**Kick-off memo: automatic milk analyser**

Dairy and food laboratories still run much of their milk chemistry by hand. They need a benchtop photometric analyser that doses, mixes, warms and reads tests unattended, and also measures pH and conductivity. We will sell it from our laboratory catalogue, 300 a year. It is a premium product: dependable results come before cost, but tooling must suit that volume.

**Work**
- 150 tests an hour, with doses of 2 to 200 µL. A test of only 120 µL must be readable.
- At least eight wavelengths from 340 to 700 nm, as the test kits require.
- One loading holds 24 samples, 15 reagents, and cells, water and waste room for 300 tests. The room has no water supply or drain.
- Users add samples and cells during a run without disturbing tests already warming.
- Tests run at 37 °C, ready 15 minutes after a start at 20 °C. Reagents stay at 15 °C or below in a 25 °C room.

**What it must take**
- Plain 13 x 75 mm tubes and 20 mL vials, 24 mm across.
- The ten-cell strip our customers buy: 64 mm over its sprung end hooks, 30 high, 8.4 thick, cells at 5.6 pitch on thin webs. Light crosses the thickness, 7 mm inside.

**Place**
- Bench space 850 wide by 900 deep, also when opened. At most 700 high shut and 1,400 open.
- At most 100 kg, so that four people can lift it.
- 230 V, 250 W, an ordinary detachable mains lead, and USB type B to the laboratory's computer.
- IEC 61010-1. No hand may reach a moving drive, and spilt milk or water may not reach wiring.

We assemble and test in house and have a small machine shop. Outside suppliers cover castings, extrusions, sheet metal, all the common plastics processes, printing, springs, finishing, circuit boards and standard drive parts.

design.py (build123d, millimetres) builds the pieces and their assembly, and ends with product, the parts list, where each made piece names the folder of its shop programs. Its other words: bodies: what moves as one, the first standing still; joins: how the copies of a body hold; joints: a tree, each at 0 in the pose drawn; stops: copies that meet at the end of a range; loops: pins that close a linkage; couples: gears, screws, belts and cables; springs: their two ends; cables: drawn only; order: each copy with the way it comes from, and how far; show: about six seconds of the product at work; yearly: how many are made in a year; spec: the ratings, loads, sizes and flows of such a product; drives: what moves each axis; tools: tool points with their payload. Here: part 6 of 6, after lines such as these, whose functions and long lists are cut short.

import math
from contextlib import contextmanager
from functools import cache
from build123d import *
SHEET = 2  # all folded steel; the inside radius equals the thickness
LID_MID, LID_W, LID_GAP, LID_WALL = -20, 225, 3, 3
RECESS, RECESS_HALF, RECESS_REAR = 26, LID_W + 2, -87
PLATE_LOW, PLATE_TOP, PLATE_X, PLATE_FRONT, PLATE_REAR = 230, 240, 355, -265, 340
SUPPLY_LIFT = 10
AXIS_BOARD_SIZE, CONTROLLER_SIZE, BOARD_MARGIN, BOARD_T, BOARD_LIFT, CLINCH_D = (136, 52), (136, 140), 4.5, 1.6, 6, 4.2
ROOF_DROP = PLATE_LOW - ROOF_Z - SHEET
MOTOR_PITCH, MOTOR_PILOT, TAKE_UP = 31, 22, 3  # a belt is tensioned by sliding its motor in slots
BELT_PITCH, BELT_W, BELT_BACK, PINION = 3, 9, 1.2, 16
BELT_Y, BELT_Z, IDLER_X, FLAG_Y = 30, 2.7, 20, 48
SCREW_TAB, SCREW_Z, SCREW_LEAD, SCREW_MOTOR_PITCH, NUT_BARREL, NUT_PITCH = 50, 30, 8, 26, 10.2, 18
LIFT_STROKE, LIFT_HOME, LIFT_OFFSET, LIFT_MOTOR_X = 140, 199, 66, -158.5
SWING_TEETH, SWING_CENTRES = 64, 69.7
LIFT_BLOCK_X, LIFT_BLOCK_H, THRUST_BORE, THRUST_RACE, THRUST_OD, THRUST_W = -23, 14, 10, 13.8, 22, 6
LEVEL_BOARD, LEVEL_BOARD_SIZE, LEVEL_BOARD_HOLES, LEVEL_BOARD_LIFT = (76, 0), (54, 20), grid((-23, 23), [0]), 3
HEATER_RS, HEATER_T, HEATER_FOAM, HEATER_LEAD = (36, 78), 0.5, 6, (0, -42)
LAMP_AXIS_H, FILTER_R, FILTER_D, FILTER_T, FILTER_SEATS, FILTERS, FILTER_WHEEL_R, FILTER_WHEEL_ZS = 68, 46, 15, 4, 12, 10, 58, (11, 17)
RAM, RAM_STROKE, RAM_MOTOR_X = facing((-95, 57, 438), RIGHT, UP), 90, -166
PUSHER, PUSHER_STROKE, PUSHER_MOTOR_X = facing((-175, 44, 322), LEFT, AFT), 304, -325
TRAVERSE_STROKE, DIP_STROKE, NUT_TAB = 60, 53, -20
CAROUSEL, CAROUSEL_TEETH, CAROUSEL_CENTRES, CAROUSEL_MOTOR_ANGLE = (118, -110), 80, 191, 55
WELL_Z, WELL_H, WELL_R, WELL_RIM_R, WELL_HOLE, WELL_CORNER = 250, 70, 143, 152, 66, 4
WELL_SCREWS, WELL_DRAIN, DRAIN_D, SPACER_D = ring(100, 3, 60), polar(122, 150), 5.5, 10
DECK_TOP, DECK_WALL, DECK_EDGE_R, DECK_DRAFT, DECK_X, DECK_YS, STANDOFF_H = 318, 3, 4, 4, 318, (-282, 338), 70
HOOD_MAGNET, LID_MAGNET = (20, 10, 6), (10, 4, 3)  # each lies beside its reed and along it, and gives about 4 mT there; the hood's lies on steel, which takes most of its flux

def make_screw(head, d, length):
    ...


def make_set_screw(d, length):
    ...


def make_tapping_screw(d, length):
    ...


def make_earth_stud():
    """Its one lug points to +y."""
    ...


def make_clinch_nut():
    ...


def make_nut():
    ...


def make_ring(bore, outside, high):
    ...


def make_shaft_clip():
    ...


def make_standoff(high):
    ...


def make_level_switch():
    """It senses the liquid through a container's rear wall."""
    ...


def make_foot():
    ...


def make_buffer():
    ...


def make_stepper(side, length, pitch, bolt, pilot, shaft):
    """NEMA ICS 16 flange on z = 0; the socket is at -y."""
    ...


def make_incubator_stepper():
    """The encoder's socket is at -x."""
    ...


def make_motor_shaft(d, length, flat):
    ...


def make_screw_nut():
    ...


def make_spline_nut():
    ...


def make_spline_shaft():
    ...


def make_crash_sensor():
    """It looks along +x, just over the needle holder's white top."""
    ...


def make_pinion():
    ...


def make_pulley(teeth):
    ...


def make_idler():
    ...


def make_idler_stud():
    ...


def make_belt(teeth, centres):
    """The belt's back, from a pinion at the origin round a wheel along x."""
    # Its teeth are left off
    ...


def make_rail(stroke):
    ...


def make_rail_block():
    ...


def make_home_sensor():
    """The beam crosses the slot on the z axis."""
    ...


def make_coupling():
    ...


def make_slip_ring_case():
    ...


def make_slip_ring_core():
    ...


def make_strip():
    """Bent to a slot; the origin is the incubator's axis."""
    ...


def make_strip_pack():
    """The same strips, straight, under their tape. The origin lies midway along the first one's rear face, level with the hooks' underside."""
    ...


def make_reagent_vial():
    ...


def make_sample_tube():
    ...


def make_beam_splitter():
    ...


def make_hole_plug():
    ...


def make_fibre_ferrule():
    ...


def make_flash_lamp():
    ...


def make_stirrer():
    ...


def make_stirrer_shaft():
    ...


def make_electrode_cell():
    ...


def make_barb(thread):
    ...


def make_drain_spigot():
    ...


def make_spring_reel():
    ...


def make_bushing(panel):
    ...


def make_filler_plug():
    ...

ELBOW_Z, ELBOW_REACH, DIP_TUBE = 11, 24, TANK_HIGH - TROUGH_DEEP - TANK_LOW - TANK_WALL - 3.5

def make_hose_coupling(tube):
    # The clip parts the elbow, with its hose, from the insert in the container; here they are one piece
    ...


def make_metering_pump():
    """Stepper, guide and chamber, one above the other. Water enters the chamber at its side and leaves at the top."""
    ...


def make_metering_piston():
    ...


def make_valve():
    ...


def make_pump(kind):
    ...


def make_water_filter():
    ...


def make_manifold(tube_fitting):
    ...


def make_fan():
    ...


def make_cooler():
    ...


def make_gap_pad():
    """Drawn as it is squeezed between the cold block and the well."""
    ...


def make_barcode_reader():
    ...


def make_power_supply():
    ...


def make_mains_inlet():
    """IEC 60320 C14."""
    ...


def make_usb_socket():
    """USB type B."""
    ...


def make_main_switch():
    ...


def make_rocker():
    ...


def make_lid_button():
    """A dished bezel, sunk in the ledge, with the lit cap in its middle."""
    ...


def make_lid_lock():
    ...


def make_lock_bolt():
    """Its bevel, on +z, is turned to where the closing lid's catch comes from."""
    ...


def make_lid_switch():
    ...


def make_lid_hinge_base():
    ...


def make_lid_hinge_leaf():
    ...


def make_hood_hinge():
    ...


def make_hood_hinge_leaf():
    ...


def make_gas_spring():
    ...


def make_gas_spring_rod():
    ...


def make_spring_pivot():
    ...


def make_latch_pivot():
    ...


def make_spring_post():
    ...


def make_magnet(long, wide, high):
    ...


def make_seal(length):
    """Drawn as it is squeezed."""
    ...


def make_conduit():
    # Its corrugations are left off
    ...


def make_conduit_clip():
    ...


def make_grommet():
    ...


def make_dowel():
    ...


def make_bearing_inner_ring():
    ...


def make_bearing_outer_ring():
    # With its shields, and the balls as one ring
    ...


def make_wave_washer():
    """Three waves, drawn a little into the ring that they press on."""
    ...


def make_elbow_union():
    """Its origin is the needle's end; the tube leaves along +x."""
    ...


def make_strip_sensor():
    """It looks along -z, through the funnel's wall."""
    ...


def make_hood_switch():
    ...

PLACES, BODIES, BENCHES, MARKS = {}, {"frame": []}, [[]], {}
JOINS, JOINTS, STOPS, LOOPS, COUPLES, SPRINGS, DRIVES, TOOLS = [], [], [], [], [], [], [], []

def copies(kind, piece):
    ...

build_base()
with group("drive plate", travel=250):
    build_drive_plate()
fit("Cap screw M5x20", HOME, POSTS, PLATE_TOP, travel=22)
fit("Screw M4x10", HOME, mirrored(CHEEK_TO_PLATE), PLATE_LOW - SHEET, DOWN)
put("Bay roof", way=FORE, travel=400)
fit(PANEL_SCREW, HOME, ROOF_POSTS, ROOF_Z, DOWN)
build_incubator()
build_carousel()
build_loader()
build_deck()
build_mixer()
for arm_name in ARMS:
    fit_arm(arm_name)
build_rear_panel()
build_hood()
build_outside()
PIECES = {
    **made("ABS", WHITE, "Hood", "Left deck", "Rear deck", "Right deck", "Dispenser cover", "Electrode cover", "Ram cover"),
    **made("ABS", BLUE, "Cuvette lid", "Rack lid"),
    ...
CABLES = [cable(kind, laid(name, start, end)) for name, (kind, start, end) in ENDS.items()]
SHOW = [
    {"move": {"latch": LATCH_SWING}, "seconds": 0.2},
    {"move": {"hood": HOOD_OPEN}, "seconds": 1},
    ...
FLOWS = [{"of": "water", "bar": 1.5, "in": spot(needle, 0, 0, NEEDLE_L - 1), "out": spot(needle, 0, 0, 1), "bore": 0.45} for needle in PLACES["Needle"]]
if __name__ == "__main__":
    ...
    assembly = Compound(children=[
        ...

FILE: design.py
        *copies("Spline nut screw, thread lock", make_set_screw(3, 6)),  # Spline nut screw, thread lock
        *copies("Tapping screw 2.9x9.5", make_tapping_screw(2.9, 9.5)),  # Tapping screw 2.9x9.5
        *copies("Tapping screw 2.2x16", make_tapping_screw(2.2, 16)),  # Tapping screw 2.2x16
        *copies("Rail screw, thread lock", make_screw("cap", 3, 6)),  # Rail screw, thread lock
        *copies("Drive screw, thread lock", make_screw("button", 3, 6)),  # Drive screw, thread lock
        *copies("Carriage screw, thread lock", make_screw("button", 3, 5)),  # Carriage screw, thread lock
        *copies("Panel screw, serrated", make_screw("button", 4, 6)),  # Panel screw, serrated
        *copies("Clinch nut", make_clinch_nut()),  # Clinch nut
        *copies("Nut", make_nut()),  # Nut
        *copies("Shaft clip", make_shaft_clip()),  # Shaft clip
        *copies("Magnet", make_magnet(*HOOD_MAGNET)),  # Magnet
        *copies("Lid magnet", make_magnet(*LID_MAGNET)),  # Lid magnet
        *copies("Board standoff", make_ring(3, CLINCH_D, SHEET + BOARD_LIFT)),  # Board standoff
        *copies("Bearing inner ring", make_bearing_inner_ring()),  # Bearing inner ring
        *copies("Bearing outer ring", make_bearing_outer_ring()),  # Bearing outer ring
        *copies("Thrust inner ring", make_ring(THRUST_BORE, THRUST_RACE, THRUST_W)),  # Thrust inner ring
        *copies("Thrust outer ring", make_ring(THRUST_RACE + 0.1, THRUST_OD, THRUST_W)),  # Thrust outer ring
        *copies("Deck standoff", make_standoff(STANDOFF_H)),  # Deck standoff
        *copies("Roof standoff", make_standoff(ROOF_DROP)),  # Roof standoff
        *copies("Supply spacer", make_ring(4.3, 8, SUPPLY_LIFT)),  # Supply spacer
        *copies("Level switch", make_level_switch()),  # Level switch
        *copies("Earth stud", make_earth_stud()),  # Earth stud
        *copies("Conduit", make_conduit()),  # Conduit
        *copies("Conduit clip", make_conduit_clip()),  # Conduit clip
        *copies("Box seal", make_seal(120)),  # Box seal
        *copies("Plate seal", make_seal(700)),  # Plate seal
        *copies("Grommet", make_grommet()),  # Grommet
        *copies("Dowel", make_dowel()),  # Dowel
        *copies("Wave washer", make_wave_washer()),  # Wave washer
        *copies("Elbow union", make_elbow_union()),  # Elbow union
        *copies("Strip sensor", make_strip_sensor()),  # Strip sensor
        *copies("Board spacer", make_ring(3.2, 6, LEVEL_BOARD_LIFT)),  # Board spacer
        *copies("Well spacer", make_ring(4.3, SPACER_D, WELL_Z - PLATE_TOP)),  # Well spacer
        *copies("Foot", make_foot()),  # Foot
        *copies("Buffer", make_buffer()),  # Buffer
        *copies("Lid buffer", make_ring(0, 12, RECESS - LID_WALL)),  # Lid buffer
        *copies("Stepper", make_stepper(42.3, 48, MOTOR_PITCH, 3, MOTOR_PILOT, 5)),  # Stepper
        *copies("Stepper shaft", make_motor_shaft(5, 24, 20)),  # Stepper shaft
        *copies("Incubator stepper", make_incubator_stepper()),  # Incubator stepper
        *copies("Incubator stepper shaft", make_motor_shaft(8, 21, 15)),  # Incubator stepper shaft
        *copies("Screw stepper", make_stepper(35.2, 28, SCREW_MOTOR_PITCH, 3, MOTOR_PILOT, 8)),  # Screw stepper
        *copies("Lead screw", make_motor_shaft(8, 130, 0)),  # Lead screw
        *copies("Lead nut", make_screw_nut()),  # Lead nut
        *copies("Spline nut", make_spline_nut()),  # Spline nut
        *copies("Spline shaft", make_spline_shaft()),  # Spline shaft
        *copies("Crash sensor", make_crash_sensor()),  # Crash sensor
        *copies("Pinion", make_pinion()),  # Pinion
        *copies("Swing pulley", make_pulley(SWING_TEETH)),  # Swing pulley
        *copies("Carousel pulley", make_pulley(CAROUSEL_TEETH)),  # Carousel pulley
        *copies("Idler", make_idler()),  # Idler
        *copies("Idler stud", make_idler_stud()),  # Idler stud
        *copies("Swing belt", make_belt(SWING_TEETH, SWING_CENTRES)),  # Swing belt
        *copies("Carousel belt", make_belt(CAROUSEL_TEETH, CAROUSEL_CENTRES)),  # Carousel belt
        *copies("Lift belt", make_belt(PINION, IDLER_X - LIFT_MOTOR_X)),  # Lift belt
        *copies("Ram belt", make_belt(PINION, IDLER_X - RAM_MOTOR_X)),  # Ram belt
        *copies("Pusher belt", make_belt(PINION, IDLER_X - PUSHER_MOTOR_X)),  # Pusher belt
        *copies("Lift rail", make_rail(LIFT_STROKE)),  # Lift rail
        *copies("Lift rail block", make_rail_block()),  # Lift rail block
        *copies("Ram rail", make_rail(RAM_STROKE)),  # Ram rail
        *copies("Ram rail block", make_rail_block()),  # Ram rail block
        *copies("Pusher rail", make_rail(PUSHER_STROKE)),  # Pusher rail
        *copies("Pusher rail block", make_rail_block()),  # Pusher rail block
        *copies("Traverse rail", make_rail(TRAVERSE_STROKE)),  # Traverse rail
        *copies("Traverse rail block", make_rail_block()),  # Traverse rail block
        *copies("Dip rail", make_rail(DIP_STROKE)),  # Dip rail
        *copies("Dip rail block", make_rail_block()),  # Dip rail block
        *copies("Home sensor", make_home_sensor()),  # Home sensor
        *copies("Coupling", make_coupling()),  # Coupling
        *copies("Slip ring case", make_slip_ring_case()),  # Slip ring case
        *copies("Slip ring core", make_slip_ring_core()),  # Slip ring core
        *copies("Heater", make_ring(2 * HEATER_RS[0], 2 * HEATER_RS[1], HEATER_T)),  # Heater
        *copies("Cooler", make_cooler()),  # Cooler
        *copies("Gap pad", make_gap_pad()),  # Gap pad
        *copies("Barcode reader", make_barcode_reader()),  # Barcode reader
        *copies("Strip", make_strip()),  # Strip
        *copies("Strip pack", make_strip_pack()),  # Strip pack
        *copies("Reagent vial", make_reagent_vial()),  # Reagent vial
        *copies("Sample tube", make_sample_tube()),  # Sample tube
        *copies("Filter", make_ring(0, FILTER_D, FILTER_T)),  # Filter
        *copies("Beam splitter", make_beam_splitter()),  # Beam splitter
        *copies("Hole plug", make_hole_plug()),  # Hole plug
        *copies("Fibre ferrule", make_fibre_ferrule()),  # Fibre ferrule
        *copies("Flash lamp", make_flash_lamp()),  # Flash lamp
        *copies("Stirrer", make_stirrer()),  # Stirrer
        *copies("Stirrer shaft", make_stirrer_shaft()),  # Stirrer shaft
        *copies("Electrode cell", make_electrode_cell()),  # Electrode cell
        *copies("Drain barb", make_barb(20)),  # Drain barb
        *copies("Hose barb", make_barb(10)),  # Hose barb
        *copies("Drain spigot", make_drain_spigot()),  # Drain spigot
        *copies("Drain coupling", make_hose_coupling(20)),  # Drain coupling
        *copies("Suction coupling", make_hose_coupling(DIP_TUBE)),  # Suction coupling
        *copies("Filler plug", make_filler_plug()),  # Filler plug
        *copies("Panel bushing", make_bushing(SHEET)),  # Panel bushing
        *copies("Plate bushing", make_bushing(PLATE_TOP - PLATE_LOW)),  # Plate bushing
        *copies("Dispenser reel", make_spring_reel()),  # Dispenser reel
        *copies("Electrode reel", make_spring_reel()),  # Electrode reel
        *copies("Metering pump", make_metering_pump()),  # Metering pump
        *copies("Metering piston", make_metering_piston()),  # Metering piston
        *copies("Valve", make_valve()),  # Valve
        *copies("Wash pump", make_pump("Wash")),  # Wash pump
        *copies("Waste pump", make_pump("Waste")),  # Waste pump
        *copies("Water filter", make_water_filter()),  # Water filter
        *copies("Water manifold", make_manifold(False)),  # Water manifold
        *copies("Drain manifold", make_manifold(True)),  # Drain manifold
        *copies("Power supply", make_power_supply()),  # Power supply
        *copies("Fan", make_fan()),  # Fan
        *copies("Mains inlet", make_mains_inlet()),  # Mains inlet
        *copies("USB socket", make_usb_socket()),  # USB socket
        *copies("Main switch", make_main_switch()),  # Main switch
        *copies("Rocker", make_rocker()),  # Rocker
        *copies("Hood switch", make_hood_switch()),  # Hood switch
        *copies("Lid switch", make_lid_switch()),  # Lid switch
        *copies("Lid button", make_lid_button()),  # Lid button
        *copies("Lid lock", make_lid_lock()),  # Lid lock
        *copies("Lock bolt", make_lock_bolt()),  # Lock bolt
        *copies("Lid hinge base", make_lid_hinge_base()),  # Lid hinge base
        *copies("Lid hinge leaf", make_lid_hinge_leaf()),  # Lid hinge leaf
        *copies("Hood hinge", make_hood_hinge()),  # Hood hinge
        *copies("Hood hinge leaf", make_hood_hinge_leaf()),  # Hood hinge leaf
        *copies("Gas spring", make_gas_spring()),  # Gas spring
        *copies("Gas spring rod", make_gas_spring_rod()),  # Gas spring rod
        *copies("Spring pivot", make_spring_pivot()),  # Spring pivot
        *copies("Spring post", make_spring_post()),  # Spring post
        *copies("Latch pivot", make_latch_pivot()),  # Latch pivot
    ])

product = {
    "name": "Benchtop discrete photometric analyzer",
    "yearly": 300,
    "pieces": PIECES,
    "bodies": BODIES,
    "joins": JOINS,
    "joints": JOINTS,
    "stops": STOPS,
    "loops": LOOPS,
    "couples": COUPLES,
    "springs": SPRINGS,
    "drives": DRIVES,
    "tools": TOOLS,
    "cables": CABLES,
    "order": BENCHES[0],
    "show": SHOW,
    "spec": {"size": [750, 700, 620], "grams": 85000, "volts": 230, "watts": 250, "hot": {"Heater-1": 65}, "flows": FLOWS},
}
